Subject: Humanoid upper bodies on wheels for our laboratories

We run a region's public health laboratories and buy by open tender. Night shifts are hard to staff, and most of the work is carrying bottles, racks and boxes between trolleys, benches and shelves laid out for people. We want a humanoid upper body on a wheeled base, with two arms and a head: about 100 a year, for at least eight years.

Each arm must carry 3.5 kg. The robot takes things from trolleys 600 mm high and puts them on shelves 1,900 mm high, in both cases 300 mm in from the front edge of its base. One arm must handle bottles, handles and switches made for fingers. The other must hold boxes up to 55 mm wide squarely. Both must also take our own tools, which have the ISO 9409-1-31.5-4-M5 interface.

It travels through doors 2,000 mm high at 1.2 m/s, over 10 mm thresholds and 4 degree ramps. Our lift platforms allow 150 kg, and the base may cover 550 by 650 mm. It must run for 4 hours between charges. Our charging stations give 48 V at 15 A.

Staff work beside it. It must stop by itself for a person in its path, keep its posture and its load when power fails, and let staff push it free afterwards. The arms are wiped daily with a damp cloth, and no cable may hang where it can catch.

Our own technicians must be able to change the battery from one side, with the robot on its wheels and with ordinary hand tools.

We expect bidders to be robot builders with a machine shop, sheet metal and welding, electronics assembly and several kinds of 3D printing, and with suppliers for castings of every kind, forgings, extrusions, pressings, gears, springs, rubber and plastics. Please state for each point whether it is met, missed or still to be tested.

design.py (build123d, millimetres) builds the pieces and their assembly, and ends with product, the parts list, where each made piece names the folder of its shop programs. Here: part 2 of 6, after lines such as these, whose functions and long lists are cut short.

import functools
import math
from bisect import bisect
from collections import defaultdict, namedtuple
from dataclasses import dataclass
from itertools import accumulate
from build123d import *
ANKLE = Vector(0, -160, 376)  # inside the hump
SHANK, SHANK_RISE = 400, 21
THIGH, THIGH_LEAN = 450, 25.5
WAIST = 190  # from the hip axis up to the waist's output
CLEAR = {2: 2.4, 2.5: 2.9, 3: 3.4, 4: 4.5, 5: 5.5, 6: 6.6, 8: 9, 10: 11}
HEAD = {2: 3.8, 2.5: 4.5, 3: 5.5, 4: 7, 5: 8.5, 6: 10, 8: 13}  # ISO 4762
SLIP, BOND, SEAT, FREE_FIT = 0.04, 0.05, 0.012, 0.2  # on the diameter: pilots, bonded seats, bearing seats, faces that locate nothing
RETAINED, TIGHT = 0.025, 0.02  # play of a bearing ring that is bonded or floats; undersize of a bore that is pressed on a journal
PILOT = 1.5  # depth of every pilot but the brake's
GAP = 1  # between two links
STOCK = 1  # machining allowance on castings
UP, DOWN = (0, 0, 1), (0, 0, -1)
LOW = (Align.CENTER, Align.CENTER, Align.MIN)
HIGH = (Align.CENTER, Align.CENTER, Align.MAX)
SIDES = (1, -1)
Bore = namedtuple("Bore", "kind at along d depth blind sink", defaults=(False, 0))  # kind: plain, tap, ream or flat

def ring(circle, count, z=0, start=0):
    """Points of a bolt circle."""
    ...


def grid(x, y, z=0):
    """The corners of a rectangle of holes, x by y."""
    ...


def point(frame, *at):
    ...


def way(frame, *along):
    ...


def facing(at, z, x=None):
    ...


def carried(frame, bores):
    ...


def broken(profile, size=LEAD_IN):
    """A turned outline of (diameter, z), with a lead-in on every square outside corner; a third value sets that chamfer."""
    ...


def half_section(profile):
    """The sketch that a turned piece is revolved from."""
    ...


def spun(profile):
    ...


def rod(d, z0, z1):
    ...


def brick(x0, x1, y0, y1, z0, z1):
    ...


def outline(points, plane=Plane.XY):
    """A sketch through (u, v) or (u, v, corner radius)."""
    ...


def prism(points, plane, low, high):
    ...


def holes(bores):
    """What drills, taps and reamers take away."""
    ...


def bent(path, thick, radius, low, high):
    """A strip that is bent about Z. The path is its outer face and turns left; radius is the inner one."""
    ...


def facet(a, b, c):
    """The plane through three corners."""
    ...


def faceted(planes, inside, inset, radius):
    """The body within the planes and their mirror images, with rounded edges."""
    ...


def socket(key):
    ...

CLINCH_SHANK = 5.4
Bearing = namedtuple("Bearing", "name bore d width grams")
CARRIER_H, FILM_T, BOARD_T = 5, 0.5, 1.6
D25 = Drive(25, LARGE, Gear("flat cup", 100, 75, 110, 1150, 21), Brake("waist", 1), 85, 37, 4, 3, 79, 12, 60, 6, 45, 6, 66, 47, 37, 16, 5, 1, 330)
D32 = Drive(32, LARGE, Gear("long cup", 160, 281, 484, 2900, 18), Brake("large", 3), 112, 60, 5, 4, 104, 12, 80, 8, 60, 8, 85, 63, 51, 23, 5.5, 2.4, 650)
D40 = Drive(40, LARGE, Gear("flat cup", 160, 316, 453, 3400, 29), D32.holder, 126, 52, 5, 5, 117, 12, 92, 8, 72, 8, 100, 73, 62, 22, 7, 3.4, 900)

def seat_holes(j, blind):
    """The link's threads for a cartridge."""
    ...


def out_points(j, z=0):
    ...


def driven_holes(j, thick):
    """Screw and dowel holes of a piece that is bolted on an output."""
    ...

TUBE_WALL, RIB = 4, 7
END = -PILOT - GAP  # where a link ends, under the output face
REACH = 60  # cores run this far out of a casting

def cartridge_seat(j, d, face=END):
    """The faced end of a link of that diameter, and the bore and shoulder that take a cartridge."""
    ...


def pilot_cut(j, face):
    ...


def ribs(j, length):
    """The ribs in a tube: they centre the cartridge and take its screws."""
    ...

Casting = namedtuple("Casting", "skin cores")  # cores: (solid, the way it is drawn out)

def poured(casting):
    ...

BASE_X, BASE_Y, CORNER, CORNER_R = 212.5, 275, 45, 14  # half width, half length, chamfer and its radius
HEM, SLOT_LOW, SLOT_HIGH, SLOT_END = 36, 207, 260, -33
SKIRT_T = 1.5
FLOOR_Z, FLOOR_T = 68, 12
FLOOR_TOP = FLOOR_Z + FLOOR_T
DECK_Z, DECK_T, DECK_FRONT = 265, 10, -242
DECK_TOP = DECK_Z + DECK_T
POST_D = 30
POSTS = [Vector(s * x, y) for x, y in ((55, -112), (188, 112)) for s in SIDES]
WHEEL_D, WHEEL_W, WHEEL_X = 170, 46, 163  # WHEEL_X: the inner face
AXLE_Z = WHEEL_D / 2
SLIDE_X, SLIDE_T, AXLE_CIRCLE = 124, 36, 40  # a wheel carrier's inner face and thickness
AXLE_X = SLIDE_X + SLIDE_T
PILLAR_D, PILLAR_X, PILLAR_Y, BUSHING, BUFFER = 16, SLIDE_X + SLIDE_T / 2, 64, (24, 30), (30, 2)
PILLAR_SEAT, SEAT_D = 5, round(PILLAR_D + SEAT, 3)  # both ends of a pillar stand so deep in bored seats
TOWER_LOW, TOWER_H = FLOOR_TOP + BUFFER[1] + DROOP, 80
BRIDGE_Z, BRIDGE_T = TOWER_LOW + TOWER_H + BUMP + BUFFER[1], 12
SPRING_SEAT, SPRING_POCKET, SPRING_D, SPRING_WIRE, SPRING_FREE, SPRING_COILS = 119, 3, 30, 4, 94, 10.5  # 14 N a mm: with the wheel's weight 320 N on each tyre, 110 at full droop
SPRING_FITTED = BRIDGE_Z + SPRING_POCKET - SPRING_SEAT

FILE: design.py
CASTORS = grid(280, 390)
CASTOR_D, CASTOR_W, CASTOR_TRAIL = 75, 50, 25
CASTOR_H, CASTOR_STEM, CASTOR_WELL = 98, 11, 110  # a castor swivels in a well of the floor plate, under a plate of its own
CASTOR_TOP = CASTOR_H + FLOOR_T
CASTOR_PLATE, SPACER_D, SPACERS = (68, 148), 20, grid(44, 124)
PLATE_BOX, PLATE_POST, PLATE_BLOCK = Vector(11, 0), Vector(0, 53), Vector(-24, 13)  # what stands on a castor plate, outward from its stem


def on_castor_plate(side, end, at):
    """end: 1 at the rear, -1 at the front."""
    return Vector(side * (CASTORS[0].X + at.X), end * (CASTORS[0].Y + at.Y), CASTOR_TOP)


REAR_POSTS = [on_castor_plate(s, 1, PLATE_POST) for s in SIDES]
TABS = {"front": [*[(s * (BASE_X - SKIRT_T), -130, s * 90) for s in SIDES], *[(s * 95, SKIRT_T - BASE_Y, 0) for s in SIDES]],
        "rear": [*[(s * (BASE_X - SKIRT_T), 145, s * 90) for s in SIDES], *[(s * 60, BASE_Y - SKIRT_T, 180) for s in SIDES]]}  # x, y, turn
TAB_REACH = 15
BATTERY, BATTERY_Y, BATTERY_EAR = (200, 290, 170), 80, (123, 4, 15)  # ear: half width, thickness and height
BATTERY_SOCKET, BATTERY_SOCKET_H = Vector(70, 153, 96), {1: 18, -1: 44}  # the logic's outlet on the left, the main socket on the right
BATTERY_BLOCK, BATTERY_SCREW_Z, BATTERY_PEG_X = (20, 26, 25), 18, 85
BATTERY_BLOCKS = [*[Vector(s * BATTERY_PEG_X, BATTERY_Y - BATTERY[1] / 2 - 0.5 - BATTERY_BLOCK[1] / 2, FLOOR_TOP) for s in SIDES], *[on_castor_plate(s, 1, PLATE_BLOCK) for s in SIDES]]
HATCH_X, HATCH_LOW, HATCH_LAP = BATTERY_EAR[0] + 3, FLOOR_TOP - 2, 14  # in the rear skirt
DOOR_SCREWS = [(s * (HATCH_X + HATCH_LAP / 2), z) for s in SIDES for z in (89, 235)]  # x, z
POWER_PLUGS = {"drives": (-50, 27), "return": (-62, 5), "trunk": (40, 27), "trunk return": (62, 5), "controller": (46, 12), "release": (45, -4),
               "right": (-50, -32), "chopper": (-25, -32), "standby": (0, -32), "charger": (25, -32), "left": (50, -32)}  # on the board
POWER_BOARD, POWER_BOARD_AT, POWER_BOARD_HOLES = (150, 80), Vector(0, -172, FLOOR_TOP + 10), (140, 70)
WHEEL_DRIVERS, CONTROLLER_AT, CHOPPER_AT = [on_castor_plate(s, -1, PLATE_BOX) for s in SIDES], *[on_castor_plate(s, 1, PLATE_BOX) for s in SIDES]
PLATE_BOXES = [*[("Wheel driver", p) for p in WHEEL_DRIVERS], ("Base controller", CONTROLLER_AT), ("Brake chopper", CHOPPER_AT)]
BOX_HOLES = 62
CONTACTORS, CONTACTOR, CONTACTOR_HOLES, CONTACTOR_STUDS = [Vector(-155, y, DECK_TOP) for y in (96, 21)], (56, 58, 73), 68, 27  # diameter, height, and height over the studs
SAFETY_AT, SAFETY, SAFETY_HOLES = Vector(112, 60, DECK_TOP), (45, 100, 120), 110  # the safety controller stands under the top cover's spine
RESERVE_AT = Vector(160, -190, DECK_TOP)  # the release buttons' own battery
RECEIVER_AT, RESISTOR_AT, RESISTOR, RESISTOR_HOLES = Vector(178, 60, DECK_TOP), Vector(-178, -50, DECK_TOP), (16, 50, 16), grid(22, 40)[::3]
DOCK_W, DOCK_LOW, DOCK_HIGH, DOCK_DEEP = 138, 55, 123, 36
DOCK_SCREWS = [Vector(s * 84, -240) for s in SIDES]
WINDOW, WINDOW_Z = (92, 27), 145
CAMERA, CAMERA_HOLES, LENSES = (90, 25, 25), 45, (-33, -12, 18, 33)
USB_SOCKET, USB_PLUG = (8.4, 2.6), (14, 8)  # USB-C in the camera's back, and the room that a plug's body needs
SCANNER_Y, SCANNER_D = -192, 70
SCANNER, SCANNER_H, SCANNER_HOLES = (80, 80, 40), 95, 50  # its body hangs in a cradle under the slot's floor
SCANNER_AT, CRADLE_T = Vector(0, SCANNER_Y, SLOT_LOW - SCANNER[2]), 2
SLOT_WALL = ((-BASE_X + 2, SLOT_END - 1.5), (-62, -140), (62, -140), (BASE_X - 2, SLOT_END - 1.5))
VENT_Y, VENT_Z, VENT = 129, 150, (40, 110)
SONAR_Y, SONAR_Z = 195, 165
LIGHT_Z = SLOT_LOW - 3
LIGHT_WIRE_X, BUMPER_WIRE_Z, BUMPER_WIRE_X = 150, 45, {"front": 62, "rear": 145}
REAR_SONAR_X, REAR_SONAR_Z = 135, 287  # in the top cover's back
FENDER_X, FENDER_R, FENDER_FACE_R, FENDER_Z = 238, 104, 92, 97
FENDER_SCREWS = [(-20, 179), (20, 179), (82, 45)]  # all in the rear skirt, which comes off with both wheel covers
BAND_LOW, BAND_HIGH, BAND_END, BAND_T = 298, 332, -123, 2
BAND_EYE = (BAND_END - 16, (BAND_LOW + BAND_HIGH) / 2)  # y, z: the top cover's side screw is reached through it
COVER_T, COVER_R, LEDGE_Z, SPINE_Z, HUMP_Z = 2.8, 10, 382, 421, 457
FLANK, COVE_R, COVE_FOOT = ((152, LEDGE_Z), (120, HUMP_Z)), 36, 168  # x, z of the hump's side, and the cove that runs from it into the ledge
FLANK_HOLE = (-23, 411, 8)  # y, z, diameter
COVER_DRAFT = 1  # the upright walls lean, to leave the forming tool
LEG_SLOT = ((86, -240), (86, -62), (67, -40), (67, 258))
COVER_SCREWS = {"side": [(s * BASE_X, *BAND_EYE, s * 90) for s in SIDES], "rear": [(s * 100, BASE_Y, 291, 180) for s in SIDES]}  # x, y, z, turn
BACK_SLOPE = ((178, LEDGE_Z), (BASE_Y, 310))
CHEEK_X, CHEEK_T, CHEEK_SCREWS = 81, 22, (-62, -22, 28, 72)


def plan(inset=0, radius=CORNER_R):
    """The base's eight corners, from the rear left, turning left."""
    x, y, c = BASE_X - inset, BASE_Y - inset, CORNER - inset * (2 - math.sqrt(2))
    return [(*p, radius) for p in ((x, y - c), (x - c, y), (c - x, y), (-x, y - c), (-x, c - y), (c - x, -y), (x - c, -y), (x, c - y))]


def front_path(inset, end):
    return [(inset - BASE_X, end), *[p[:2] for p in plan(inset)[4:]], (BASE_X - inset, end)]


def tab_frame(x, y, turn):
    """On the skirt's inside under the floor plate; Y points inward."""
    return Location((x, y, FLOOR_Z), (0, 0, turn))


def pillar_points(side, z=0):
    return [Vector(side * PILLAR_X, 0, z) + p for p in grid(0, 2 * PILLAR_Y)]


BLOCK_SCREWS = grid(0, 14)


def floor_outline():
    p, notch = plan(4, 10), [(WHEEL_X - 4, 92, 4), (WHEEL_X - 4, 44, 4), (BATTERY[0] / 2 + 2, 44, 8)]
    rear = [(p[7][0], 92, 4), *notch]
    left = [*[(x, -y, r) for x, y, r in rear], *rear[::-1]]
    dock = [(-75, p[5][1], 3), (-75, -220, 6), (75, -220, 6), (75, p[5][1], 3)]
    lead = [(BUMPER_WIRE_X["rear"] + x, p[1][1] - y, 2.5) for x, y in ((6, 0), (6, 7), (-6, 7), (-6, 0))]
    return [*p[:2], *lead, *p[2:4], *[(-x, y, r) for x, y, r in left[::-1]], *p[4:6], *dock, *p[6:], *left]


def floor_holes():
    tapped = [*[(c + p, 8) for c in CASTORS for p in SPACERS], *[(POWER_BOARD_AT + p, 3) for p in grid(*POWER_BOARD_HOLES)], *[(p, 4) for p in DOCK_SCREWS],
              *[(point(tab_frame(*t), 0, TAB_REACH, 0), 5) for tabs in TABS.values() for t in tabs]]
    plain = [*[(p, CLEAR[8]) for p in POSTS + pillar_points(1) + pillar_points(-1)], *[(block + p, CLEAR[5]) for block in BATTERY_BLOCKS[:2] for p in BLOCK_SCREWS]]
    return [Bore(kind, (p.X, p.Y, FLOOR_T), DOWN, d, FLOOR_T + 0.5) for kind, spots in (("tap", tapped), ("plain", plain)) for p, d in spots]


def pillar_seat(at, into):
    """Both seats of a wheel are bored in one set-up, as are the bushings' bores in its carrier."""
    return facing(at, into) * spun([(0, 0), (SEAT_D + 1, 0), (SEAT_D, 0.5), (SEAT_D, PILLAR_SEAT), (0, PILLAR_SEAT)])


def floor_seats():
    return [pillar_seat(p, DOWN) for s in SIDES for p in pillar_points(s, FLOOR_T)]


def make_floor_plate():
    with BuildPart() as plate:
        with BuildSketch():
            add(outline(floor_outline()))
            with Locations(*CASTORS):
                Circle(CASTOR_WELL / 2, mode=Mode.SUBTRACT)
        extrude(amount=FLOOR_T)
        add([*holes(floor_holes()), *floor_seats()], mode=Mode.SUBTRACT)
    return plate.part


def castor_plate_holes():
    tapped = [(Vector(), 10), *[(PLATE_BOX + p, 4) for p in grid(0, BOX_HOLES)]]
    plain = [*[(p, CLEAR[8]) for p in (*SPACERS, PLATE_POST)], *[(PLATE_BLOCK + p, CLEAR[5]) for p in BLOCK_SCREWS]]
    return [Bore(kind, (p.X, p.Y, FLOOR_T), DOWN, d, FLOOR_T + 0.5) for kind, spots in (("tap", tapped), ("plain", plain)) for p, d in spots]


def make_castor_plate():
    with BuildPart() as plate:  # one shape serves all corners, turned round or over
        with BuildSketch():
            RectangleRounded(*CASTOR_PLATE, 12)
        extrude(amount=FLOOR_T)
        add(holes(castor_plate_holes()), mode=Mode.SUBTRACT)
    return plate.part


SPACER_L = CASTOR_H - FLOOR_TOP
SPACER_PROFILE = broken([(CLEAR[8], 0, 0), (SPACER_D, 0, 0), (SPACER_D, SPACER_L), (CLEAR[8], SPACER_L)])


def make_castor_spacer():
    with BuildPart() as spacer:
        revolve(half_section(SPACER_PROFILE))
    return spacer.part


def cover_bracket_frame(screw):
    """On the deck, against the top cover's inside; Y points inward."""
    x, y, _, turn = screw
    return Location((x, y, DECK_TOP), (0, 0, turn)) * Pos(0, COVER_T + (DECK_TOP - SLOT_HIGH) * math.tan(math.radians(COVER_DRAFT)), 0)


DECK_CABLE_D, TRUNK_HOLE = 28, Vector(130, -70)
FRONT_HOLES, REAR_HOLES = ({s: Vector(s * x, y) for s in SIDES} for x, y in ((114, -25), (120, 175)))
DECK_CABLE_HOLES = [TRUNK_HOLE, *FRONT_HOLES.values(), *REAR_HOLES.values()]
DECK_UNITS = [*[("Safety contactor", at, grid(CONTACTOR_HOLES, 0), 5) for at in CONTACTORS], ("Precharge resistor", RESISTOR_AT, RESISTOR_HOLES, 3),
              ("Safety controller", SAFETY_AT, grid(0, SAFETY_HOLES), 4), ("Stop receiver", RECEIVER_AT, grid(0, BOX_HOLES), 4), ("Reserve battery", RESERVE_AT, grid(0, BOX_HOLES), 4)]  # each on a foot 3 thick: its place, its screws and their size


def cheek_screws(side, z=0):
    return [Vector(side * (CHEEK_X + CHEEK_T / 2), ANKLE.Y + y, z) for y in CHEEK_SCREWS]


def deck_holes():
    """Countersunk screws place the left cheek; the right one floats in plain holes until its bearing has set it."""
    cheeks = [Bore("plain", p, UP, CLEAR[8], DECK_T + 0.5, sink=18.4 * (s > 0)) for s in SIDES for p in cheek_screws(s)]
    tapped = [*[(point(cover_bracket_frame(c), 0, 18, 0), 5) for group in COVER_SCREWS.values() for c in group], *[(at + p, d) for _, at, screws, d in DECK_UNITS for p in screws]]
    return [*cheeks, *[Bore("plain", (p.X, p.Y, DECK_T), DOWN, CLEAR[8], DECK_T + 0.5) for p in POSTS + REAR_POSTS], *[Bore("tap", (p.X, p.Y, DECK_T), DOWN, d, DECK_T + 0.5) for p, d in tapped]]


def make_deck():
    p = plan(7, 10)
    with BuildPart() as deck:
        extrude(outline([*p[:4], (p[4][0], DECK_FRONT + 20, 10), (p[4][0] + 20, DECK_FRONT, 10), (p[7][0] - 20, DECK_FRONT, 10), (p[7][0], DECK_FRONT + 20, 10)]), DECK_T)
        with Locations(*DECK_CABLE_HOLES):
            Cylinder(DECK_CABLE_D / 2, DECK_T, align=LOW, mode=Mode.SUBTRACT)
        add(holes(deck_holes()), mode=Mode.SUBTRACT)
    return deck.part


def make_deck_bush():
    d = DECK_CABLE_D - FREE_FIT
    with BuildPart() as bush:  # z = 0 is under its collar
        revolve(half_section(broken([(d - 3, -DECK_T - 1), (d, -DECK_T - 1), (d, 0), (d + 4, 0), (d + 4, 1.5), (d - 3, 1.5)], 0.5)))
    return bush.part


POST_L, REAR_POST_L = DECK_Z - FLOOR_TOP, DECK_Z - CASTOR_TOP


def post_holes(length):
    return [Bore("tap", (0, 0, 0), UP, 8, 20, True), Bore("tap", (0, 0, length), DOWN, 8, 20, True)]


def make_post(length):
    with BuildPart() as post:
        Cylinder(POST_D / 2, length, align=LOW)
        add(holes(post_holes(length)), mode=Mode.SUBTRACT)
    return post.part


def make_castor_stem():
    with BuildPart() as stem:
        Cylinder(5, CASTOR_STEM, align=LOW)
        extrude(socket(17), -5)
        with Locations((0, 0, -5)):
            Cylinder(19, 5, align=HIGH)  # ball race
            Cylinder(5, 21, align=HIGH)  # swivel pin
    return stem.part


def make_castor_fork():
    axle = CASTOR_D / 2 - CASTOR_H
    with BuildPart() as fork:
        with Locations((0, 0, -10.1)):
            Cylinder(19, 5, align=HIGH)
        add(prism([(-12, -12), (14, -12), (CASTOR_TRAIL + 12, axle - 9, 8), (CASTOR_TRAIL - 14, axle - 12, 8)], Plane.YZ, -6.5, 6.5))
        with Locations(Location((0, CASTOR_TRAIL, axle), (0, 90, 0))):
            Cylinder(4.05, 20, mode=Mode.SUBTRACT)
        Cylinder(5.05, 26.2, align=HIGH, mode=Mode.SUBTRACT)
    return fork.part


def make_castor_wheels():
    w = CASTOR_W / 2
    side = [(8, 6.7), (CASTOR_D - 5, 6.7), (CASTOR_D, 9), (CASTOR_D, w - 2.5), (CASTOR_D - 5, w), (CASTOR_D - 18, w), (CASTOR_D - 20, w - 2), (14, w - 2), (12, w), (0, w)]
    with BuildPart() as wheels:
        revolve(half_section([*side, *[(d, -z) for d, z in side[::-1]]]))
    return wheels.part


HUB_THREADS = [Bore("tap", p, UP, 6, 12) for p in ring(AXLE_CIRCLE, 4, 0, 45)]


def make_hub_motor():
    with BuildPart() as motor:  # axle, stator, brake and encoder; z = 0 bears on the wheel carrier
        revolve(half_section(broken([(0, -2), (20 - SLIP, -2), (20 - SLIP, 0), (54, 0), (54, 13), (124, 13), (124, 39), (20, 39), (20, 43), (0, 43)])))
        add(holes(HUB_THREADS), mode=Mode.SUBTRACT)
    return motor.part


def make_hub_wheel():
    z0 = WHEEL_X - AXLE_X
    z1 = z0 + WHEEL_W
    with BuildPart() as wheel:  # rim with the magnets, on the motor's bearings
        revolve(half_section([(54.1, z0), (142, z0), (142, z1), (124, z1), (120, z1 - 3), (44, z1 - 3), (40, z1), (0, z1), (0, 43.1), (20.1, 43.1), (20.1, 40), (125, 40), (125, 12), (54.1, 12)]))
        with Locations(*ring(104, 8, z1 - 3)):
            Cylinder(4, 2.5, align=LOW)
    return wheel.part


def make_tyre():
    with BuildPart() as tyre:
        with BuildSketch(Plane.XY.offset(WHEEL_X - AXLE_X)):
            Circle(WHEEL_D / 2)
            Circle(71, mode=Mode.SUBTRACT)
        extrude(amount=WHEEL_W)
        fillet(tyre.edges().filter_by(GeomType.CIRCLE).group_by(SortBy.RADIUS)[-1], 6)
    return tyre.part


# A wheel carrier slides on two upright pillars, so that driving and braking leave the tyre's load alone. Its X is the robot's y, and its Y is the height.
TOWER_TOP = TOWER_LOW + TOWER_H
SLIDE_HALF = [(32, AXLE_Z - 28, 14), (32, TOWER_LOW, 10), (PILLAR_Y + SLIDE_T / 2, TOWER_LOW, 2), (PILLAR_Y + SLIDE_T / 2, TOWER_TOP, 2), (PILLAR_Y - SLIDE_T / 2, TOWER_TOP, 2), (PILLAR_Y - SLIDE_T / 2, SPRING_SEAT + SPRING_POCKET, 12)]
AXLE_POINTS, AXLE_FLANGE = ring(AXLE_CIRCLE, 4, 0, 45), 20
SLIDE_HOLES = [Bore("ream", (0, AXLE_Z, SLIDE_T), DOWN, 20, SLIDE_T + 0.5), *[Bore("plain", p + Vector(0, AXLE_Z, SLIDE_T), DOWN, CLEAR[6], SLIDE_T + 0.5) for p in AXLE_POINTS],
               *[Bore("flat", p + Vector(0, AXLE_Z, SLIDE_T), DOWN, 11, SLIDE_T - AXLE_FLANGE) for p in AXLE_POINTS]]
TOWER_HOLES = [Bore("ream", (s * PILLAR_Y, TOWER_TOP, SLIDE_T / 2), (0, -1, 0), BUSHING[0], TOWER_H + 0.5) for s in SIDES]


def slide_outline():
    return outline([*SLIDE_HALF, *[(-y, z, r) for y, z, r in SLIDE_HALF[::-1]]])


def spring_pocket(floor, toward):
    return facing(floor, toward) * rod(SPRING_D + 1, 0, SPRING_POCKET + 1)


SLIDE_POCKET = ((0, SPRING_SEAT, SLIDE_T / 2), (0, 1, 0))


def make_wheel_carrier():
    with BuildPart() as carrier:
        extrude(slide_outline(), SLIDE_T)
        add([spring_pocket(*SLIDE_POCKET), *holes(SLIDE_HOLES + TOWER_HOLES)], mode=Mode.SUBTRACT)
    return carrier.part


def make_linear_bushing():
    d, length = BUSHING
    with BuildPart() as bushing:  # a drawn shell with its balls and wipers
        revolve(half_section(broken([(PILLAR_D + SLIP, 0), (d + TIGHT, 0), (d + TIGHT, length), (PILLAR_D + SLIP, length)], 0.5)))
    return bushing.part


PILLAR_L = BRIDGE_Z - FLOOR_TOP + 2 * PILLAR_SEAT
PILLAR_PROFILE = broken([(0, 0), (PILLAR_D, 0), (PILLAR_D, PILLAR_L), (0, PILLAR_L)], 0.5)
PILLAR_HOLES = [Bore("tap", (0, 0, 0), UP, 8, 16, True), Bore("tap", (0, 0, PILLAR_L), DOWN, 8, 16, True)]


def make_pillar():
    with BuildPart() as pillar:
        revolve(half_section(PILLAR_PROFILE))
        add(holes(PILLAR_HOLES), mode=Mode.SUBTRACT)
    return pillar.part


def make_buffer():
    with BuildPart() as washer:
        with BuildSketch():
            Circle(BUFFER[0] / 2)
            Circle(PILLAR_D / 2 + 0.25, mode=Mode.SUBTRACT)
        extrude(amount=BUFFER[1])
    return washer.part


BRIDGE_HOLES = [Bore("plain", p, DOWN, CLEAR[8], BRIDGE_T + 0.5) for p in grid(2 * PILLAR_Y, 0, BRIDGE_T)]
BRIDGE_POCKET = ((0, 0, SPRING_POCKET), DOWN)


def bridge_seats():
    return [pillar_seat(p, UP) for p in grid(2 * PILLAR_Y, 0)]


def make_spring_bridge():
    with BuildPart() as bridge:
        with BuildSketch():
            RectangleRounded(2 * PILLAR_Y + SLIDE_T, SLIDE_T, 4)
        extrude(amount=BRIDGE_T)
        add([spring_pocket(*BRIDGE_POCKET), *bridge_seats(), *holes(BRIDGE_HOLES)], mode=Mode.SUBTRACT)
    return bridge.part


def make_wheel_spring():
    with BuildPart() as spring:
        with BuildSketch():
            Circle(SPRING_D / 2)
            Circle(SPRING_D / 2 - SPRING_WIRE, mode=Mode.SUBTRACT)
        extrude(amount=SPRING_FITTED)
    return spring.part


BATTERY_BLOCK_HOLES = [*[Bore("tap", p, UP, 5, 9.5, True) for p in BLOCK_SCREWS], Bore("tap", (0, BATTERY_BLOCK[1] / 2, BATTERY_SCREW_Z), (0, -1, 0), 6, BATTERY_BLOCK[1] + 0.5)]


def make_battery_block():
    with BuildPart() as block:
        Box(*BATTERY_BLOCK, align=LOW)
        add(holes(BATTERY_BLOCK_HOLES), mode=Mode.SUBTRACT)
    return block.part


def make_battery():
    """Two holes in its front slide over screw heads; its ears, sockets and handle are at the back, behind the door."""
    (x, thick, high), back = BATTERY_EAR, BATTERY[1] / 2
    ear_z = CASTOR_TOP - FLOOR_TOP + BATTERY_SCREW_Z
    with BuildPart() as pack:
        Box(*BATTERY, align=LOW)
        fillet(pack.edges().filter_by(Axis.Z), 8)
        add(brick(-x, x, back - thick, back, ear_z - high / 2, ear_z + high / 2))
        add(holes([Bore("flat", (s * BATTERY_PEG_X, -back, BATTERY_SCREW_Z), (0, 1, 0), HEAD[6] + 0.6, 8, sink=13) for s in SIDES]), mode=Mode.SUBTRACT)
        add(holes([Bore("plain", (block.X, back, ear_z), (0, -1, 0), CLEAR[6], thick + 0.5) for block in BATTERY_BLOCKS[2:]]), mode=Mode.SUBTRACT)
        for s in SIDES:
            with Locations((s * BATTERY_SOCKET.X, BATTERY_SOCKET.Y, BATTERY_SOCKET.Z)):
                Box(30, 16, BATTERY_SOCKET_H[s])
        with Locations((0, back + 12, 130)):
            Box(110, 24, 14)  # handle
            Box(90, 14, 14, mode=Mode.SUBTRACT)
    return pack.part


def make_flanged_box(width, height):
    """A driver, controller, chopper, receiver, converter, fuse block or reserve battery: a ribbed case on a foot with two holes."""
    with BuildPart() as box:
        with BuildSketch():
            RectangleRounded(width, BOX_HOLES + 10, 3)
            with Locations(*grid(0, BOX_HOLES)):
                Circle(CLEAR[4] / 2, mode=Mode.SUBTRACT)
        extrude(amount=3)
        Box(width, BOX_HOLES - 12, height, align=LOW)
        with Locations((0, 0, height)):
            with GridLocations(0, 8, 1, 5):
                Box(width, 3, 4, mode=Mode.SUBTRACT)
    return box.part


def make_contactor():
    d, high, over = CONTACTOR
    with BuildPart() as contactor:  # a sealed can on a foot; two M8 studs with their nuts, and a barrier between them
        with BuildSketch():
            SlotOverall(CONTACTOR_HOLES + 12, 12)
            with Locations(*grid(CONTACTOR_HOLES, 0)):
                Circle(CLEAR[5] / 2, mode=Mode.SUBTRACT)
        extrude(amount=3)
        Cylinder(d / 2, high, align=LOW)
        with Locations((0, 0, high)):
            Box(40, 3, over - high, align=LOW)
        for at in grid(0, CONTACTOR_STUDS, high):
            extrude(Pos(at) * socket(13), 11)
            with Locations(at):
                Cylinder(4, over - high, align=LOW)
    return contactor.part


def make_safety_controller():
    w, long, high = SAFETY
    with BuildPart() as case:  # its terminals lie in steps at both ends
        with BuildSketch():
            RectangleRounded(w, SAFETY_HOLES + 10, 3)
            with Locations(*grid(0, SAFETY_HOLES)):
                Circle(CLEAR[4] / 2, mode=Mode.SUBTRACT)
        extrude(amount=3)
        Box(*SAFETY, align=LOW)
        with Locations(*grid(0, long, high)):
            Box(w, 30, 50, mode=Mode.SUBTRACT)
    return case.part


def make_precharge_resistor():
    with BuildPart() as resistor:
        with BuildSketch():
            RectangleRounded(30, RESISTOR[1], 2)
            with Locations(*RESISTOR_HOLES):
                Circle(CLEAR[3] / 2, mode=Mode.SUBTRACT)
        extrude(amount=3)
        Box(*RESISTOR, align=LOW)
    return resistor.part


def make_power_board():
    with BuildPart() as board:
        with BuildSketch():
            Rectangle(*POWER_BOARD)
            with Locations(*grid(*POWER_BOARD_HOLES)):
                Circle(1.6, mode=Mode.SUBTRACT)
        extrude(amount=BOARD_T)
    return board.part


CAMERA_THREADS = [Bore("tap", (s * CAMERA_HOLES / 2, CAMERA[1], 0), (0, -1, 0), 3, 3.5) for s in SIDES]


def make_depth_camera():
    with BuildPart() as camera:  # it looks along -y from y = 0
        with BuildSketch(Plane.XZ):
            SlotOverall(CAMERA[0], CAMERA[2])
        extrude(amount=-CAMERA[1])
        with Locations(*[Location((x, 0, 0), (90, 0, 0)) for x in LENSES]):
            Cylinder(5, 3, mode=Mode.SUBTRACT)
        with BuildSketch(Plane.XZ.offset(-CAMERA[1])):
            SlotOverall(*USB_SOCKET)
        extrude(amount=6, mode=Mode.SUBTRACT)
        add(holes(CAMERA_THREADS), mode=Mode.SUBTRACT)
    return camera.part


def make_lens():
    with BuildPart() as lens:
        Cylinder(5, 1.3, align=LOW)
    return lens.part


def camera_pocket():
    with BuildPart() as pocket:
        with BuildSketch(Plane.XZ.offset(30)):
            SlotOverall(CAMERA[0] + 0.8, CAMERA[2] + 0.8)
        extrude(amount=-CAMERA[1] - 30)
        with BuildSketch(Plane.XZ.offset(-CAMERA[1])):
            RectangleRounded(*USB_PLUG, 2)
        extrude(amount=-8)
        add(holes([Bore("plain", b.at, (0, 1, 0), CLEAR[3], 8) for b in CAMERA_THREADS]))
    return pocket.part


DOCK_FACE = SKIRT_T - BASE_Y + 0.3
DOCK_Z = (DOCK_LOW + DOCK_HIGH) / 2
BASE_CAMERA_AT = Vector(0, DOCK_FACE + 2.5, WINDOW_Z)


def make_dock():
    back, high = DOCK_FACE + DOCK_DEEP, DOCK_HIGH - DOCK_LOW
    with BuildPart() as dock:
        for grow, mode in ((6, Mode.ADD), (0, Mode.SUBTRACT)):
            for y, size in ((DOCK_FACE, (DOCK_W, high)), (back + grow / 2, (92, 46))):
                with BuildSketch(Plane.XZ.offset(-y)):
                    with Locations((0, DOCK_Z)):
                        Rectangle(size[0] + grow, size[1] + grow)
            loft(mode=mode)
            if grow:
                add(brick(-49, 49, BASE_CAMERA_AT.Y, BASE_CAMERA_AT.Y + CAMERA[1] + 3, DOCK_HIGH - 10, WINDOW_Z + 16))
                add(brick(-92, 92, -250, -232, FLOOR_TOP, FLOOR_TOP + 5))
        with Locations(BASE_CAMERA_AT):
            add(camera_pocket(), mode=Mode.SUBTRACT)
        add(holes([*[Bore("plain", (p.X, p.Y, FLOOR_TOP), UP, CLEAR[4], 6) for p in DOCK_SCREWS], *[Bore("plain", (x, back, DOCK_Z), (0, 1, 0), d, 6) for x, d in ((-30, CLEAR[3]), (0, 12), (30, CLEAR[3]))]]), mode=Mode.SUBTRACT)
    return dock.part


CONTACT_THREADS = [Bore("tap", (s * 30, 0, 0), (0, -1, 0), 3, 6) for s in SIDES]


def make_charging_contacts():
    with BuildPart() as block:
        add(brick(-38, 38, -8, 0, -16, 16))
        add(brick(-19, 19, -18, -8, -15, 15))
        add(brick(-16, 16, -18, -10, -12, 12), mode=Mode.SUBTRACT)
        with Locations(*[Location((x, -10, z), (90, 0, 0)) for x, z in ((-8, 4), (8, 4), (0, -6), (-29, 0), (29, 0))]):
            Cylinder(3.5, 6)
        add(holes(CONTACT_THREADS), mode=Mode.SUBTRACT)
    return block.part


def make_camera_window():
    with BuildPart() as window:
        with BuildSketch():
            SlotOverall(WINDOW[0] + 8, WINDOW[1] + 8)
        extrude(amount=2)
    return window.part


SCANNER_THREADS = [Bore("tap", p, UP, 4, 10) for p in grid(SCANNER_HOLES, SCANNER_HOLES)]


def make_scanner():
    neck = SCANNER[2]
    with BuildPart() as scanner:
        with BuildSketch():
            RectangleRounded(*SCANNER[:2], 6)
        extrude(amount=neck)
        revolve(half_section([(0, neck), (SCANNER_D + 2, neck), (SCANNER_D + 2, neck + 10), (SCANNER_D - 2, neck + 12), (SCANNER_D - 4, SCANNER_H - 6), (SCANNER_D, SCANNER_H - 5), (SCANNER_D, SCANNER_H), (0, SCANNER_H)]))
        add(holes(SCANNER_THREADS), mode=Mode.SUBTRACT)
    return scanner.part


CRADLE_X, CRADLE_H = SCANNER[0] / 2 + 5, SCANNER[2] + CRADLE_T - SKIRT_T
CRADLE_PATH = ((-CRADLE_X, CRADLE_H), (-CRADLE_X, 0), (CRADLE_X, 0), (CRADLE_X, CRADLE_H))


def make_scanner_cradle():
    with BuildPart() as cradle:  # its Y is the height
        add(bent(CRADLE_PATH, CRADLE_T, CRADLE_T, -36, 36))
        add(holes([Bore("plain", (b.at.X, 0, b.at.Y), (0, 1, 0), CLEAR[4], CRADLE_T + 0.5) for b in SCANNER_THREADS]), mode=Mode.SUBTRACT)
    return cradle.part


FRONT_SKIRT_PATH = front_path(0, SLOT_END - 0.2)
REAR_SKIRT_PATH = [(BASE_X, SLOT_END + 0.2), *[p[:2] for p in plan()[:4]], (-BASE_X, SLOT_END + 0.2)]


def wheel_arch():
    with BuildPart() as arch:
        with BuildSketch(Plane.YZ):
            with Locations((0, AXLE_Z)):
                Circle(AXLE_Z + 2)
            with Locations(*FENDER_SCREWS):
                Circle(1.15)
        extrude(amount=BASE_X + 5, both=True)
    return arch.part


def make_front_skirt():
    with BuildPart() as skirt:
        add(bent(FRONT_SKIRT_PATH, SKIRT_T, CORNER_R - SKIRT_T, HEM, SLOT_LOW))
        with BuildSketch(Plane.XZ.offset(BASE_Y + 1)):
            with Locations((0, DOCK_Z)):
                Rectangle(DOCK_W, DOCK_HIGH - DOCK_LOW)
            with Locations((0, WINDOW_Z)):
                SlotOverall(*WINDOW)
            with Locations((BUMPER_WIRE_X["front"], BUMPER_WIRE_Z), *[(s * LIGHT_WIRE_X, LIGHT_Z - 1) for s in SIDES]):
                Circle(1.5)
        extrude(amount=-5, mode=Mode.SUBTRACT)
        add(wheel_arch(), mode=Mode.SUBTRACT)
    return skirt.part

def make_rear_skirt():
    with BuildPart() as skirt:
        add(bent(REAR_SKIRT_PATH, SKIRT_T, CORNER_R - SKIRT_T, HEM, SLOT_HIGH - 0.8))
        with BuildSketch(Plane.YZ):
            with Locations((VENT_Y, VENT_Z)):
                RectangleRounded(*VENT, 3)
            with Locations((SONAR_Y, SONAR_Z)):
                Circle(10.2)
        extrude(amount=BASE_X + 5, both=True, mode=Mode.SUBTRACT)
        with BuildSketch(Plane.XZ.offset(-BASE_Y - 1)):
            with Locations((0, HATCH_LOW)):
                RectangleRounded(2 * HATCH_X, SLOT_HIGH, 3, align=(Align.CENTER, Align.MIN))
            with Locations(*DOOR_SCREWS):
                Circle(CLINCH_SHANK / 2)
            with Locations((BUMPER_WIRE_X["rear"], BUMPER_WIRE_Z)):
                Circle(2)
        extrude(amount=5, mode=Mode.SUBTRACT)
        add(wheel_arch(), mode=Mode.SUBTRACT)
    return skirt.part


def make_battery_door():
    low = HATCH_LOW - HATCH_LAP
    with BuildPart() as door:  # its Y is the height
        with BuildSketch():
            with Locations((0, low)):
                RectangleRounded(2 * (HATCH_X + HATCH_LAP), SLOT_HIGH - 0.8 - low, 4, align=(Align.CENTER, Align.MIN))
            with Locations(*DOOR_SCREWS):
                Circle(CLEAR[4] / 2, mode=Mode.SUBTRACT)
        extrude(amount=SKIRT_T)
    return door.part


TAB_PATH, TAB_T = ((25, 0), (0, 0), (0, -24)), 2
TAB_HOLES = [Bore("plain", (TAB_REACH, 0, 0), (0, -1, 0), CLEAR[5], TAB_T + 0.5)]


def make_skirt_tab():
    with BuildPart() as tab:
        add(bent(TAB_PATH, TAB_T, TAB_T, -10, 10))
        add(holes(TAB_HOLES), mode=Mode.SUBTRACT)
    return tab.part


def make_slot_floor():
    wall = [(x, y + 4) for x, y in SLOT_WALL]
    with BuildPart() as floor:
        with BuildSketch():
            add(outline(plan(SKIRT_T + 0.05, CORNER_R - SKIRT_T)))
            add(outline([(-BASE_X, BASE_Y + 1), (-BASE_X, wall[0][1]), *wall, (BASE_X, wall[0][1]), (BASE_X, BASE_Y + 1)]), mode=Mode.SUBTRACT)
            with Locations((0, SCANNER_Y)):
                RectangleRounded(SCANNER[0] + 1, SCANNER[1] + 1, 6.5, mode=Mode.SUBTRACT)
        extrude(amount=SKIRT_T)
    return floor.part


def slot_wall_frame(side, share, z):
    """On the slot's slanting wall; Z points out."""
    a, b = Vector(side * SLOT_WALL[2][0], SLOT_WALL[2][1], z), Vector(side * SLOT_WALL[3][0], SLOT_WALL[3][1], z)
    along = (b - a).normalized() * side
    return facing(a + (b - a) * share, along.cross(Vector(UP)), along)


RELEASE_AT, SERVICE_AT = slot_wall_frame(1, 0.72, 233), slot_wall_frame(-1, 0.66, 223)
SLOT_HOLE = (17, 6)  # a small hole under the button: how far, and its diameter
BUTTON_D, SERVICE_PORT = 19, (62, 20)


def make_slot_wall():
    with BuildPart() as wall:
        add(bent(SLOT_WALL, SKIRT_T, 3, SLOT_LOW, SLOT_HIGH - 0.8))
        with Locations(RELEASE_AT):
            Cylinder(BUTTON_D / 2 + 0.15, 8, mode=Mode.SUBTRACT)
        with Locations(Pos(0, 0, -SLOT_HOLE[0]) * RELEASE_AT):
            Cylinder(SLOT_HOLE[1] / 2, 8, mode=Mode.SUBTRACT)
        with Locations(SERVICE_AT):
            Box(SERVICE_PORT[0] + 0.2, SERVICE_PORT[1] + 0.2, 8, mode=Mode.SUBTRACT)
    return wall.part


def make_service_port():
    with BuildPart() as port:  # network and USB sockets in a self-adhesive frame
        Box(SERVICE_PORT[0] + 6, SERVICE_PORT[1] + 6, 2, align=LOW)
        Box(*SERVICE_PORT, 18, align=HIGH)
        with GridLocations(19, 0, 3, 1):
            Box(14, 11, 20, mode=Mode.SUBTRACT)
    return port.part


def make_push_button():
    with BuildPart() as button:
        revolve(half_section([(0, 1.2), (15, 1.2), (15, 2), (19, 2), (22, 0.6), (22, 0), (BUTTON_D, 0), (BUTTON_D, -14), (15, -14), (15, -26), (0, -26)]))
    return button.part


def make_release_button():
    with BuildPart() as button:  # a finger must reach down into its guard
        revolve(half_section([(0, 2), (15, 2), (15, 1), (20, 1), (20, 9), (24, 9), (25, 0), (BUTTON_D, 0), (BUTTON_D, -14), (15, -14), (15, -26), (0, -26)]))
    return button.part


def make_key_selector():
    with BuildPart() as switch:  # 22 mm body, collar, lock and contact block; the key is kept by the operator
        revolve(half_section([(0, 16), (20, 16), (22, 15), (22, 7), (27, 7), (29.5, 5.8), (29.5, 0), (22, 0), (22, -13), (0, -13)]))
        with Locations((0, 0, -13)):
            Box(14, 16, 30, align=HIGH)
        with Locations((0, 0, 16)):
            Box(2, 8, 14, align=HIGH, mode=Mode.SUBTRACT)
    return switch.part


def make_panel_nut(d):
    with BuildPart() as nut:
        extrude(socket(d + 4), -3)
        Cylinder(d / 2, 8, mode=Mode.SUBTRACT)
    return nut.part


def sonar_frame(side):
    return facing((side * BASE_X, SONAR_Y, SONAR_Z), (side, 0, 0))


def make_sonar():
    with BuildPart() as sonar:
        revolve(half_section([(0, 0.8), (16, 0.8), (16, 2), (32, 2), (35, 0), (20, 0), (20, -16), (0, -16)]))
        with Locations(*ring(25, 4, 2, 45)):
            Cylinder(2, 2, mode=Mode.SUBTRACT)
    return sonar.part


def make_vent_screen():
    with BuildPart() as screen:
        with BuildSketch():
            RectangleRounded(VENT[0] + 12, VENT[1] + 12, 4)
            with GridLocations(0, 8, 1, 13):
                SlotOverall(VENT[0] - 6, 3, mode=Mode.SUBTRACT)
        extrude(amount=SKIRT_T)
    return screen.part


def rear_bumper_path():
    """Round both rear corners, from 0.4 of the way along each chamfer"""
    side, back = (Vector(p[:2]) for p in plan(-9)[:2])
    start = side + (back - side) * 0.4
    return [(start.X, start.Y), (back.X, back.Y), (-back.X, back.Y), (-start.X, start.Y)]


def make_bumper(path):
    with BuildPart() as bumper:
        add(bent(path, 9, CORNER_R, HEM + 1, DOCK_LOW - 1))
        with BuildPart(mode=Mode.PRIVATE) as rounding:
            extrude(Pos(0, 0, HEM + 1) * outline(plan(-9, CORNER_R + 9)), DOCK_LOW - HEM - 2)
            fillet(rounding.edges().group_by(Axis.Z)[0] + rounding.edges().group_by(Axis.Z)[-1], 5)
        add(rounding.part, mode=Mode.INTERSECT)
    return bumper.part


def make_corner_light():
    with BuildPart() as light:
        add(bent([(144, -BASE_Y - 1.2), *[p[:2] for p in plan(-1.2)[6:]], (BASE_X + 1.2, -218)], 1.2, CORNER_R, -2.5, 2.5))
    return light.part


def arched(radius):
    """A wheel cover's outline, about the height of its arch's centre."""
    with BuildSketch() as sketch:
        with BuildLine():
            Polyline((-radius, 0), (-radius, HEM - FENDER_Z), (radius, HEM - FENDER_Z), (radius, 0))
            ThreePointArc((radius, 0), (0, radius), (-radius, 0))
        make_face()
    return sketch.sketch


FENDER_T, FENDER_FACE_T = FENDER_X - BASE_X, 2


def make_fender():
    with BuildPart() as fender:
        loft([arched(FENDER_R), Pos(0, 0, 7) * arched(FENDER_R), Pos(0, 0, FENDER_T - FENDER_FACE_T) * arched(FENDER_FACE_R + 1)], ruled=True)
        extrude(Pos(0, 0, 3) * arched(FENDER_FACE_R - 3), FENDER_T, mode=Mode.SUBTRACT)
        with Locations((0, AXLE_Z - FENDER_Z, 0)):
            Cylinder(AXLE_Z, 8, mode=Mode.SUBTRACT)
        add(holes([Bore("plain", (y, z - FENDER_Z, 0), UP, CLEAR[3], 4) for y, z in sorted({(s * y, z) for y, z in FENDER_SCREWS for s in SIDES})]), mode=Mode.SUBTRACT)
    return fender.part


def make_fender_face():
    with BuildPart() as face:
        extrude(arched(FENDER_FACE_R), FENDER_FACE_T)
    return face.part


def leaning(a, b):
    """The plane of the top cover's wall between two corners of the plan."""
    inward = (Vector(b[:2]) - Vector(a[:2])).normalized().rotate(Axis.Z, 90)
    return facet((*a[:2], SLOT_HIGH), (*b[:2], SLOT_HIGH), Vector(*a[:2], SLOT_HIGH + 1) + inward * math.tan(math.radians(COVER_DRAFT)))


def side_slope(a, b):
    return facet((0, *a), (1, *a), (0, *b))


def flank_plane():
    (x0, z0), (x1, z1) = FLANK
    return facet((x0, 0, z0), (x0, 1, z0), (x1, 0, z1))


def cove(inset):
    """A hollow foot along hump and spine. It leaves the ledge at 12 degrees, and is rounded off at both ends."""
    x0, z0 = COVE_FOOT + COVE_R * math.sin(math.radians(12)), LEDGE_Z + COVE_R * math.cos(math.radians(12))
    with BuildPart() as part:
        for slope in map(math.radians, (4, 20, 36, 52, 68)):
            x, z = x0 - (COVE_R + inset) * math.sin(slope), z0 - (COVE_R + inset) * math.cos(slope)
            front, back = -262 + 0.5 * (z - LEDGE_Z) + 1.1 * inset, 169 - 0.7 * (z - LEDGE_Z) - 1.2 * inset
            with BuildSketch(Plane.XY.offset(z)):
                with Locations((0, (front + back) / 2)):
                    RectangleRounded(2 * x, back - front, 12 - inset)
        loft()
    return part.part


@functools.cache
def top_cover_body(inset):
    """The outside with inset 0, the forming tool with inset COVER_T."""
    corners = plan()
    walls = [leaning(corners[k - 1], corners[k]) for k in (0, 1, 2, 6, 7)]
    flank, bottom = flank_plane(), Plane.XY.offset(SLOT_HIGH - 30)
    blocks = (([*walls, Plane.XY.offset(LEDGE_Z), side_slope(*BACK_SLOPE), bottom], (0, 0, 300)),
              ([flank, Plane.XY.offset(SPINE_Z), side_slope((150, SPINE_Z), (176, 380)), Plane.XZ.offset(200), Plane.XY.offset(LEDGE_Z - 22)], (0, 0, 400)),
              ([flank, Plane.XY.offset(HUMP_Z), side_slope((-269, LEDGE_Z - 4), (-231, HUMP_Z)), side_slope((-108, HUMP_Z), (-50, SPINE_Z)), Plane.XZ.offset(266), Plane.XZ.offset(20), Plane.XY.offset(LEDGE_Z - 22)], (0, -150, 400)))
    with BuildPart() as part:
        for planes, inside in blocks:
            add(faceted(planes, inside, inset, COVER_R - inset))
        add(cove(inset))
    return part.part


def slope_frame(x, y):
    """On the top cover's back; Z points out."""
    (y0, z0), (y1, z1) = BACK_SLOPE
    return facing((x, y, z0 + (y - y0) * (z1 - z0) / (y1 - y0)), (0, z0 - z1, y1 - y0), (1, 0, 0))


STOP_AT, POWER_AT, RESET_AT = slope_frame(170, 218), slope_frame(-175, 212), slope_frame(-140, 212)  # all beside the knee's path
SELECTOR_AT, LEG_RELEASE_AT = slope_frame(126, 205), slope_frame(126, 243)


def cover_screw_frame(x, y, z, turn):
    """On the top cover's outside; Z points out."""
    return Location((x, y, SLOT_HIGH), (0, 0, turn)) * Rot(-COVER_DRAFT, 0, 0) * Pos(0, 0, z - SLOT_HIGH) * Rot(90, 0, 0)


REAR_SONARS = [cover_screw_frame(s * REAR_SONAR_X, BASE_Y, REAR_SONAR_Z, 180) for s in SIDES]


def top_cover_holes():
    screws, ((x0, z0), (x1, z1)), (y, z, vent) = [cover_screw_frame(*c) for group in COVER_SCREWS.values() for c in group], FLANK, FLANK_HOLE
    vents = [facing((s * (x0 + (x1 - x0) * (z - z0) / (z1 - z0)), y, z), (s * (z1 - z0), 0, x0 - x1)) for s in SIDES]
    openings = [(f, d) for frames, d in (((STOP_AT, SELECTOR_AT), 22.5), ((POWER_AT, RESET_AT, LEG_RELEASE_AT), 19.5), (REAR_SONARS, 20.5), (vents, vent)) for f in frames]
    return [*[Bore("plain", f.position, way(f, DOWN), CLEAR[3], COVER_T + 1, sink=7) for f in screws], *[Bore("plain", f.position, way(f, DOWN), d, COVER_T + 2) for f, d in openings]]


def leg_slot():
    return outline([*[(x, y, 8) for x, y in LEG_SLOT], *[(-x, y, 8) for x, y in LEG_SLOT[::-1]]])


def make_top_cover():
    with BuildPart() as cover:
        add(top_cover_body(0))
        split(bisect_by=Plane.XY.offset(SLOT_HIGH))
        add(top_cover_body(COVER_T), mode=Mode.SUBTRACT)
        extrude(Pos(0, 0, DECK_TOP) * leg_slot(), 200, mode=Mode.SUBTRACT)
        add(holes(top_cover_holes()), mode=Mode.SUBTRACT)
    return cover.part


BAND_PATH = front_path((BAND_LOW - SLOT_HIGH) * math.tan(math.radians(COVER_DRAFT)) - BAND_T - 0.02, BAND_END + 1)


def make_band():
    with BuildPart() as band:
        add(bent(BAND_PATH, BAND_T, COVER_R, BAND_LOW, BAND_HIGH))
        with BuildSketch(Plane.YZ):
            with Locations(((BAND_END - 320) / 2, (BAND_LOW + BAND_HIGH) / 2)):
                SlotOverall(320 + BAND_END, BAND_HIGH - BAND_LOW - 0.4)
            with Locations(BAND_EYE):
                Circle(11, mode=Mode.SUBTRACT)
        extrude(amount=BASE_X + 10, both=True, mode=Mode.INTERSECT)
    return band.part


BRACKET_T = 3


def cover_bracket_path(kind):
    high = COVER_SCREWS[kind][0][2] - DECK_TOP + 6
    return ((high * math.tan(math.radians(COVER_DRAFT)), high), (0, 0), (28, 0))


def cover_bracket_holes(kind):
    z, up = COVER_SCREWS[kind][0][2], Vector(0, 1, 0).rotate(Axis.Z, -COVER_DRAFT)
    return [Bore("plain", (18, 0, 0), (0, 1, 0), CLEAR[5], BRACKET_T + 0.5), Bore("tap", up * (z - DECK_TOP), up.rotate(Axis.Z, -90), 3, BRACKET_T + 0.5)]


def make_cover_bracket(kind):
    with BuildPart() as bracket:
        add(bent(cover_bracket_path(kind), BRACKET_T, BRACKET_T, -10, 10))
        add(holes(cover_bracket_holes(kind)), mode=Mode.SUBTRACT)
    return bracket.part


def make_stop_button():
    with BuildPart() as button:  # 22 mm body, collar and contact block
        revolve(half_section([(0, 20), (18, 20), (18, 11), (27, 11), (29.5, 9.8), (29.5, 0), (22, 0), (22, -13), (0, -13)]))
        with Locations((0, 0, -13)):
            Box(14, 16, 30, align=HIGH)
    return button.part


def make_stop_head():
    with BuildPart() as head:
        with Locations((0, 0, 20)):
            Cylinder(20, 15, align=LOW)
        fillet(head.edges().group_by(Axis.Z)[-1], 9)
    return head.part


# ---------------------------------------------------------------- leg
DRUM_D, DRUM_X = 122, 55
ANKLE_D, ANKLE_X, FLARE = 140, 80, (52, 97)
LINK_X, LINK_T, LINK_RECESS = 56, 23, 13
WAIST_D = 105
SHANK_WALL = 5
IDLER = Bearing("90 x 106 x 8", 90, 106, 8, 125)
IDLER_BORE, IDLER_BED = 82, 0.3  # its inner ring is bonded; the outer one floats in a thigh link, and is bedded in epoxy with that play in the cheek
WAIST_BEARING, WAIST_BEARING_Z = Bearing("110 x 126 x 8", 110, 126, 8, 150), 130  # with the reducer's own it takes the torso's tilt
LINK_COVER_SHEET, LINK_COVER_T, LINK_COVER_POST = 2.5, 2, 25  # the sheet thins as it is drawn
LINK_COVER_GAP, LINK_COVER_LOW, LINK_COVER_RAMP, LINK_COVER_TOP_R = 0.4, 18, (55, 90), 33
LINK_COVER_H = LINK_COVER_POST + LINK_COVER_T
DOT_D = 52
DOT_SCREWS, DOT_FLOOR = grid(0, 36), 1.5
KNEE_OUTPUT = LINK_X + LINK_RECESS + PILOT
ANKLE_OUTPUT = CHEEK_X + PILOT


def drum_frame(y, output):
    """A leg cartridge's output face: it looks along +x."""
    return facing((output, y, 0), (1, 0, 0), (0, 1, 0))


SHANK_DRUMS = ((D40, 0, ANKLE_OUTPUT, ANKLE_X), (D32, SHANK, KNEE_OUTPUT, DRUM_X))  # cartridge, y, output face, half width


def drum_blank(d, output, x):
    end = -output - x
    return spun([(0, x - output + STOCK), (d, x - output + STOCK), (d, end), (IDLER.bore + 5, end), (IDLER.bore + 5, end - 3), (IDLER.bore + 2, end - 3), (IDLER.bore + 2, end - 10.5), (0, end - 10.5)])


def drum_slides(j, y, output, x):
    meet, place = 5 - output - x, drum_frame(y, output)
    front = spun([(0, REACH), (j.d - 2 * STOCK, REACH), (j.d - 2 * STOCK, STOCK - j.seat), (j.neck + 1, STOCK - j.seat), (j.neck + 1, meet), (0, meet)])
    return [(place * front, Vector(1, 0, 0)), (place * rod(IDLER_BORE, meet, meet - 2 * REACH), Vector(-1, 0, 0))]


def drum_cuts(j, d, output, x):
    face, end = x - output, -output - x
    d_seat = IDLER.bore - BOND
    seat = [(d_seat, end - 2 * GAP), (d_seat + 8, end - 2 * GAP), (d_seat + 8, end - 11), (d_seat - 2, end - 11), (d_seat, end - 10)]
    return [cartridge_seat(j, d, face), spun(seat), *holes(seat_holes(j, True))]


SHANK_LID_POINTS = [Vector(s * 46, y, -DRUM_D / 2) for s in SIDES for y in (110, 205, 300)]
SHANK_LID_HOLES = [Bore("tap", p, UP, 4, 10, True) for p in SHANK_LID_POINTS]


def shank_pocket():
    """The hollow, open below, with a cable window into each drum."""
    x = DRUM_X - SHANK_WALL
    with BuildPart() as pocket:
        extrude(outline([(x, 78, 6), (x, SHANK - 68, 6), (-x, SHANK - 68, 6), (-x, 78, 6)], Plane.XY.offset(DRUM_D / 2 - SHANK_WALL)), -DRUM_D - REACH)
        with Locations(*[(p.X + math.copysign(3, p.X), p.Y, 0) for p in SHANK_LID_POINTS]):
            Cylinder(8, 3 * DRUM_D, mode=Mode.SUBTRACT)
        for y0, y1 in ((40, 90), (SHANK - 80, SHANK - 34)):
            extrude(outline([(-28, y0, 4), (-28, y1, 4), (-49, y1, 4), (-49, y0, 4)], Plane.XY.offset(12)), -DRUM_D - REACH)
    return pocket.part


@functools.cache
def shank_casting():
    side = [(ANKLE_X, 0), (ANKLE_X, FLARE[0]), (DRUM_X, FLARE[1]), (DRUM_X, SHANK)]
    slides = [slide for drum in SHANK_DRUMS for slide in drum_slides(*drum)]
    with BuildPart() as skin:
        add(prism([*side, *[(-x, y) for x, y in side[::-1]]], Plane.XY, -DRUM_D / 2, DRUM_D / 2))
        for (_, y, output, x), d in zip(SHANK_DRUMS, (ANKLE_D, DRUM_D)):
            add(drum_frame(y, output) * drum_blank(d, output, x))
    return Casting(skin.part, [*slides, (shank_pocket().cut(*[core for core, _ in slides]), Vector(DOWN))])


def make_shank():
    with BuildPart() as shank:
        add(poured(shank_casting()))
        for (j, y, output, x), d in zip(SHANK_DRUMS, (ANKLE_D, DRUM_D)):
            with Locations(drum_frame(y, output)):
                add(drum_cuts(j, d, output, x), mode=Mode.SUBTRACT)
        add(holes(SHANK_LID_HOLES), mode=Mode.SUBTRACT)
    return shank.part


def make_shank_lid():
    with BuildPart() as lid:
        with BuildSketch():
            with Locations((0, (SHANK + 8) / 2)):
                RectangleRounded(2 * DRUM_X - 3, SHANK - 66, 4)
            with Locations(*[(p.X, p.Y) for p in SHANK_LID_POINTS]):
                Circle(CLEAR[4] / 2, mode=Mode.SUBTRACT)
        extrude(amount=SKIRT_T)
    return lid.part


WAIST_FRAME = Pos(0, 0, WAIST)


@functools.cache
def hip_housing_casting():
    slides, seat, z, top = drum_slides(D32, 0, KNEE_OUTPUT, DRUM_X), WAIST_BEARING.bore, WAIST_BEARING_Z, WAIST + END + STOCK
    with BuildPart() as skin:
        revolve(half_section([(0, 0), (WAIST_D, 0), (WAIST_D, z - 9), (seat + 5, z - 4), (seat + 5, z + STOCK), (seat + 2, z + STOCK), (seat + 2, z + 8), (WAIST_D, z + 12), (WAIST_D, top), (0, top)]))
        add(drum_frame(0, KNEE_OUTPUT) * drum_blank(DRUM_D, KNEE_OUTPUT, DRUM_X))
    with BuildPart() as neck:
        add(rod(WAIST_D - 2 * TUBE_WALL, 20, WAIST + REACH))
        add(WAIST_FRAME * ribs(D25, WAIST), mode=Mode.SUBTRACT)
        add(drum_frame(0, KNEE_OUTPUT) * rod(DRUM_D - 0.5, 0, -2 * DRUM_D), mode=Mode.SUBTRACT)
        extrude(outline([(-47, -6.5, 3), (-35, -6.5, 3), (-35, 6.5, 3), (-47, 6.5, 3)], Plane.XY.offset(30)), 50)
        add(slides[0][0], mode=Mode.SUBTRACT)
    return Casting(skin.part, [*slides, (neck.part, Vector(UP))])


def waist_seat_cut():
    d, z = WAIST_BEARING.bore - BOND, WAIST_BEARING_Z
    return spun([(d, z), (d + 8, z), (d + 8, z + 12), (d, z + 12)])


def make_hip_housing():
    with BuildPart() as housing:
        add(poured(hip_housing_casting()))
        with Locations(drum_frame(0, KNEE_OUTPUT)):
            add(drum_cuts(D32, DRUM_D, KNEE_OUTPUT, DRUM_X), mode=Mode.SUBTRACT)
        with Locations(WAIST_FRAME):
            add([cartridge_seat(D25, WAIST_D), *holes(seat_holes(D25, True))], mode=Mode.SUBTRACT)
        add(waist_seat_cut(), mode=Mode.SUBTRACT)
    return housing.part


# Cheeks and thigh links: z = 0 is the inner face, and the origin lies on a joint's axis.
END_ROOM = 1  # behind an idler bearing's outer ring
SEAT_DEPTH, WEB_DEPTH, WEB_BORE = GAP + IDLER.width + END_ROOM, 11, 86
TIE_CAP_T, TIE_CAP_FLANGE, TIE_CAP_POINTS = 7, (102, 4), ring(94, 4, 0, 45)
TIE_D, TIE_L = 16, KNEE_OUTPUT + LINK_X + LINK_T + LINK_COVER_POST - TIE_CAP_T  # it joins both thigh links through a joint's tube
TIE_HOLES = [Bore("tap", (0, 0, 0), UP, 8, 20, True), Bore("tap", (0, 0, TIE_L), DOWN, 8, 20, True)]
CHEEK_LOW = DECK_TOP - ANKLE.Z
CHEEK_R, CHEEK_FOOT = 64, (-76, 88)


def cheek_outline(side):
    """X runs toward the back on the left cheek and toward the front on the right one."""
    feet = [Vector(side * y, CHEEK_LOW) for y in CHEEK_FOOT]
    tangents = [p.normalized().rotate(Axis.Z, math.copysign(math.degrees(math.acos(CHEEK_R / p.length)), p.X)) * CHEEK_R for p in feet]
    with BuildSketch() as sketch:
        with BuildLine():
            Polyline(tangents[0], *feet, tangents[1])
            ThreePointArc(tangents[1], (0, CHEEK_R), tangents[0])
        make_face()
        fillet(sketch.vertices().group_by(Axis.Y)[0], 3)
    return Sketch([f if f.normal_at().Z > 0 else -f for f in sketch.sketch.faces()])


def cheek_holes(side):
    feet = [Bore("tap", (side * y, CHEEK_LOW, CHEEK_T / 2), (0, 1, 0), 8, 20, True) for y in CHEEK_SCREWS]
    flange = [*[Bore("flat", p, DOWN, 14, 9) for p in out_points(D40, CHEEK_T)], *carried(Pos(0, 0, PILOT), driven_holes(D40, CHEEK_T - PILOT)), Bore("plain", (0, 0, PILOT), UP, 22, CHEEK_T - PILOT + 0.5)]
    return feet + flange * (side > 0)


def idler_cut(play, depth, bore):
    """A seat for the outer ring, a relief to that depth, and a bore on through the piece."""
    d, relief = IDLER.d + play, IDLER.d - 4
    rest = [(relief, depth), (bore, depth)] * (bore < relief)
    return spun([(0, 0), (d + 1, 0), (d, 0.5), (d, SEAT_DEPTH), (relief, SEAT_DEPTH), *rest, (bore, LINK_T + 0.5), (0, LINK_T + 0.5)])


def cheek_cut(side):
    return pilot_cut(D40, PILOT) if side > 0 else idler_cut(IDLER_BED, CHEEK_T, IDLER.d - 4)  # the ankle's board comes out through the right one


def make_cheek(side):
    with BuildPart() as cheek:
        extrude(cheek_outline(side), CHEEK_T)
        add(cheek_cut(side), mode=Mode.SUBTRACT)
        add(holes(cheek_holes(side)), mode=Mode.SUBTRACT)
    return cheek.part


LINK_ENDS = [Vector(0, 0), Vector(THIGH, 0)]
LINK_POCKET, LINK_POCKETS, LINK_FLOOR = (98, 100, 12), [THIGH / 2 + k * 104 for k in (-1, 0, 1)], 5  # in the right link; the left one takes the waist's torque as twist, and is solid
CHANNEL_W, CHANNEL_DEEP, CHANNEL_END = 26, 10, 30  # the trunk's way along the right link


def link_outline(radius):
    with BuildSketch() as sketch:
        with Locations((THIGH / 2, 0)):
            SlotCenterToCenter(THIGH, 2 * radius)
    return sketch.sketch


def thigh_link_holes(side):
    face = LINK_RECESS + PILOT
    if side > 0:
        bores = [*[Bore("tap", p + Vector(0, 0, LINK_T), DOWN, 3, LINK_T - face + 0.5) for p in DOT_SCREWS], Bore("plain", (0, 0, LINK_T), DOWN, CLEAR[8], LINK_T - face + 0.5), *carried(Pos(0, 0, face), driven_holes(D32, LINK_T - face))]
    else:
        bores = [Bore("tap", p + Vector(0, 0, LINK_T), DOWN, 3, LINK_T - WEB_DEPTH + 0.5) for p in TIE_CAP_POINTS]
    return [b for end in LINK_ENDS for b in carried(Pos(end), bores)]


def tie_cap_profile():
    (d, thick), top, pilot = TIE_CAP_FLANGE, LINK_COVER_POST, WEB_BORE - FREE_FIT
    return broken([(CLEAR[8], top, 0), (56, top), (WEB_BORE, thick), (d, thick), (d, 0), (pilot, 0), (pilot, -3), (80, -3), (80, 3), (54, top - TIE_CAP_T), (CLEAR[8], top - TIE_CAP_T)])


TIE_CAP_HOLES = [Bore("plain", (0, 0, LINK_COVER_POST), DOWN, CLEAR[8], TIE_CAP_T + 0.5, sink=18.4), *[Bore("tap", p + Vector(0, 0, LINK_COVER_POST), DOWN, 3, TIE_CAP_T + 0.5) for p in DOT_SCREWS],
                 *[Bore("plain", p + Vector(0, 0, TIE_CAP_FLANGE[1]), DOWN, CLEAR[3], TIE_CAP_FLANGE[1] + 0.5) for p in TIE_CAP_POINTS]]


def make_tie_cap():
    with BuildPart() as cap:  # it spans a joint's board and the trunk's loop; z = 0 lies on the right link
        revolve(half_section(tie_cap_profile()))
        add(holes(TIE_CAP_HOLES), mode=Mode.SUBTRACT)
    return cap.part


def make_tie_rod():
    with BuildPart() as tie:
        Cylinder(TIE_D / 2, TIE_L, align=LOW)
        add(holes(TIE_HOLES), mode=Mode.SUBTRACT)
    return tie.part


def link_pockets():
    with BuildSketch(Plane.XY.offset(LINK_FLOOR)) as sketch:
        with Locations(*[(x, 0) for x in LINK_POCKETS]):
            RectangleRounded(*LINK_POCKET)
    return sketch.sketch


def link_end_cut(side):
    return rod(D32.d + 2, 0, LINK_RECESS) + pilot_cut(D32, LINK_RECESS + PILOT) if side > 0 else idler_cut(RETAINED, WEB_DEPTH, WEB_BORE)


def make_thigh_link(side):
    with BuildPart() as link:
        extrude(link_outline(DRUM_D / 2), LINK_T)
        if side < 0:
            extrude(link_pockets(), LINK_T, mode=Mode.SUBTRACT)
            add(brick(CHANNEL_END, THIGH - CHANNEL_END, -CHANNEL_W / 2, CHANNEL_W / 2, LINK_T - CHANNEL_DEEP, LINK_T), mode=Mode.SUBTRACT)
        with Locations(*LINK_ENDS):
            add(link_end_cut(side), mode=Mode.SUBTRACT)
        add(holes(thigh_link_holes(side)), mode=Mode.SUBTRACT)
    return link.part


def creased(part, edge):
    normals = [f.normal_at(edge @ 0.5) for f in part.faces() if any(edge.is_same(e) for e in f.edges())]
    return normals[0].dot(normals[-1]) < 0.999
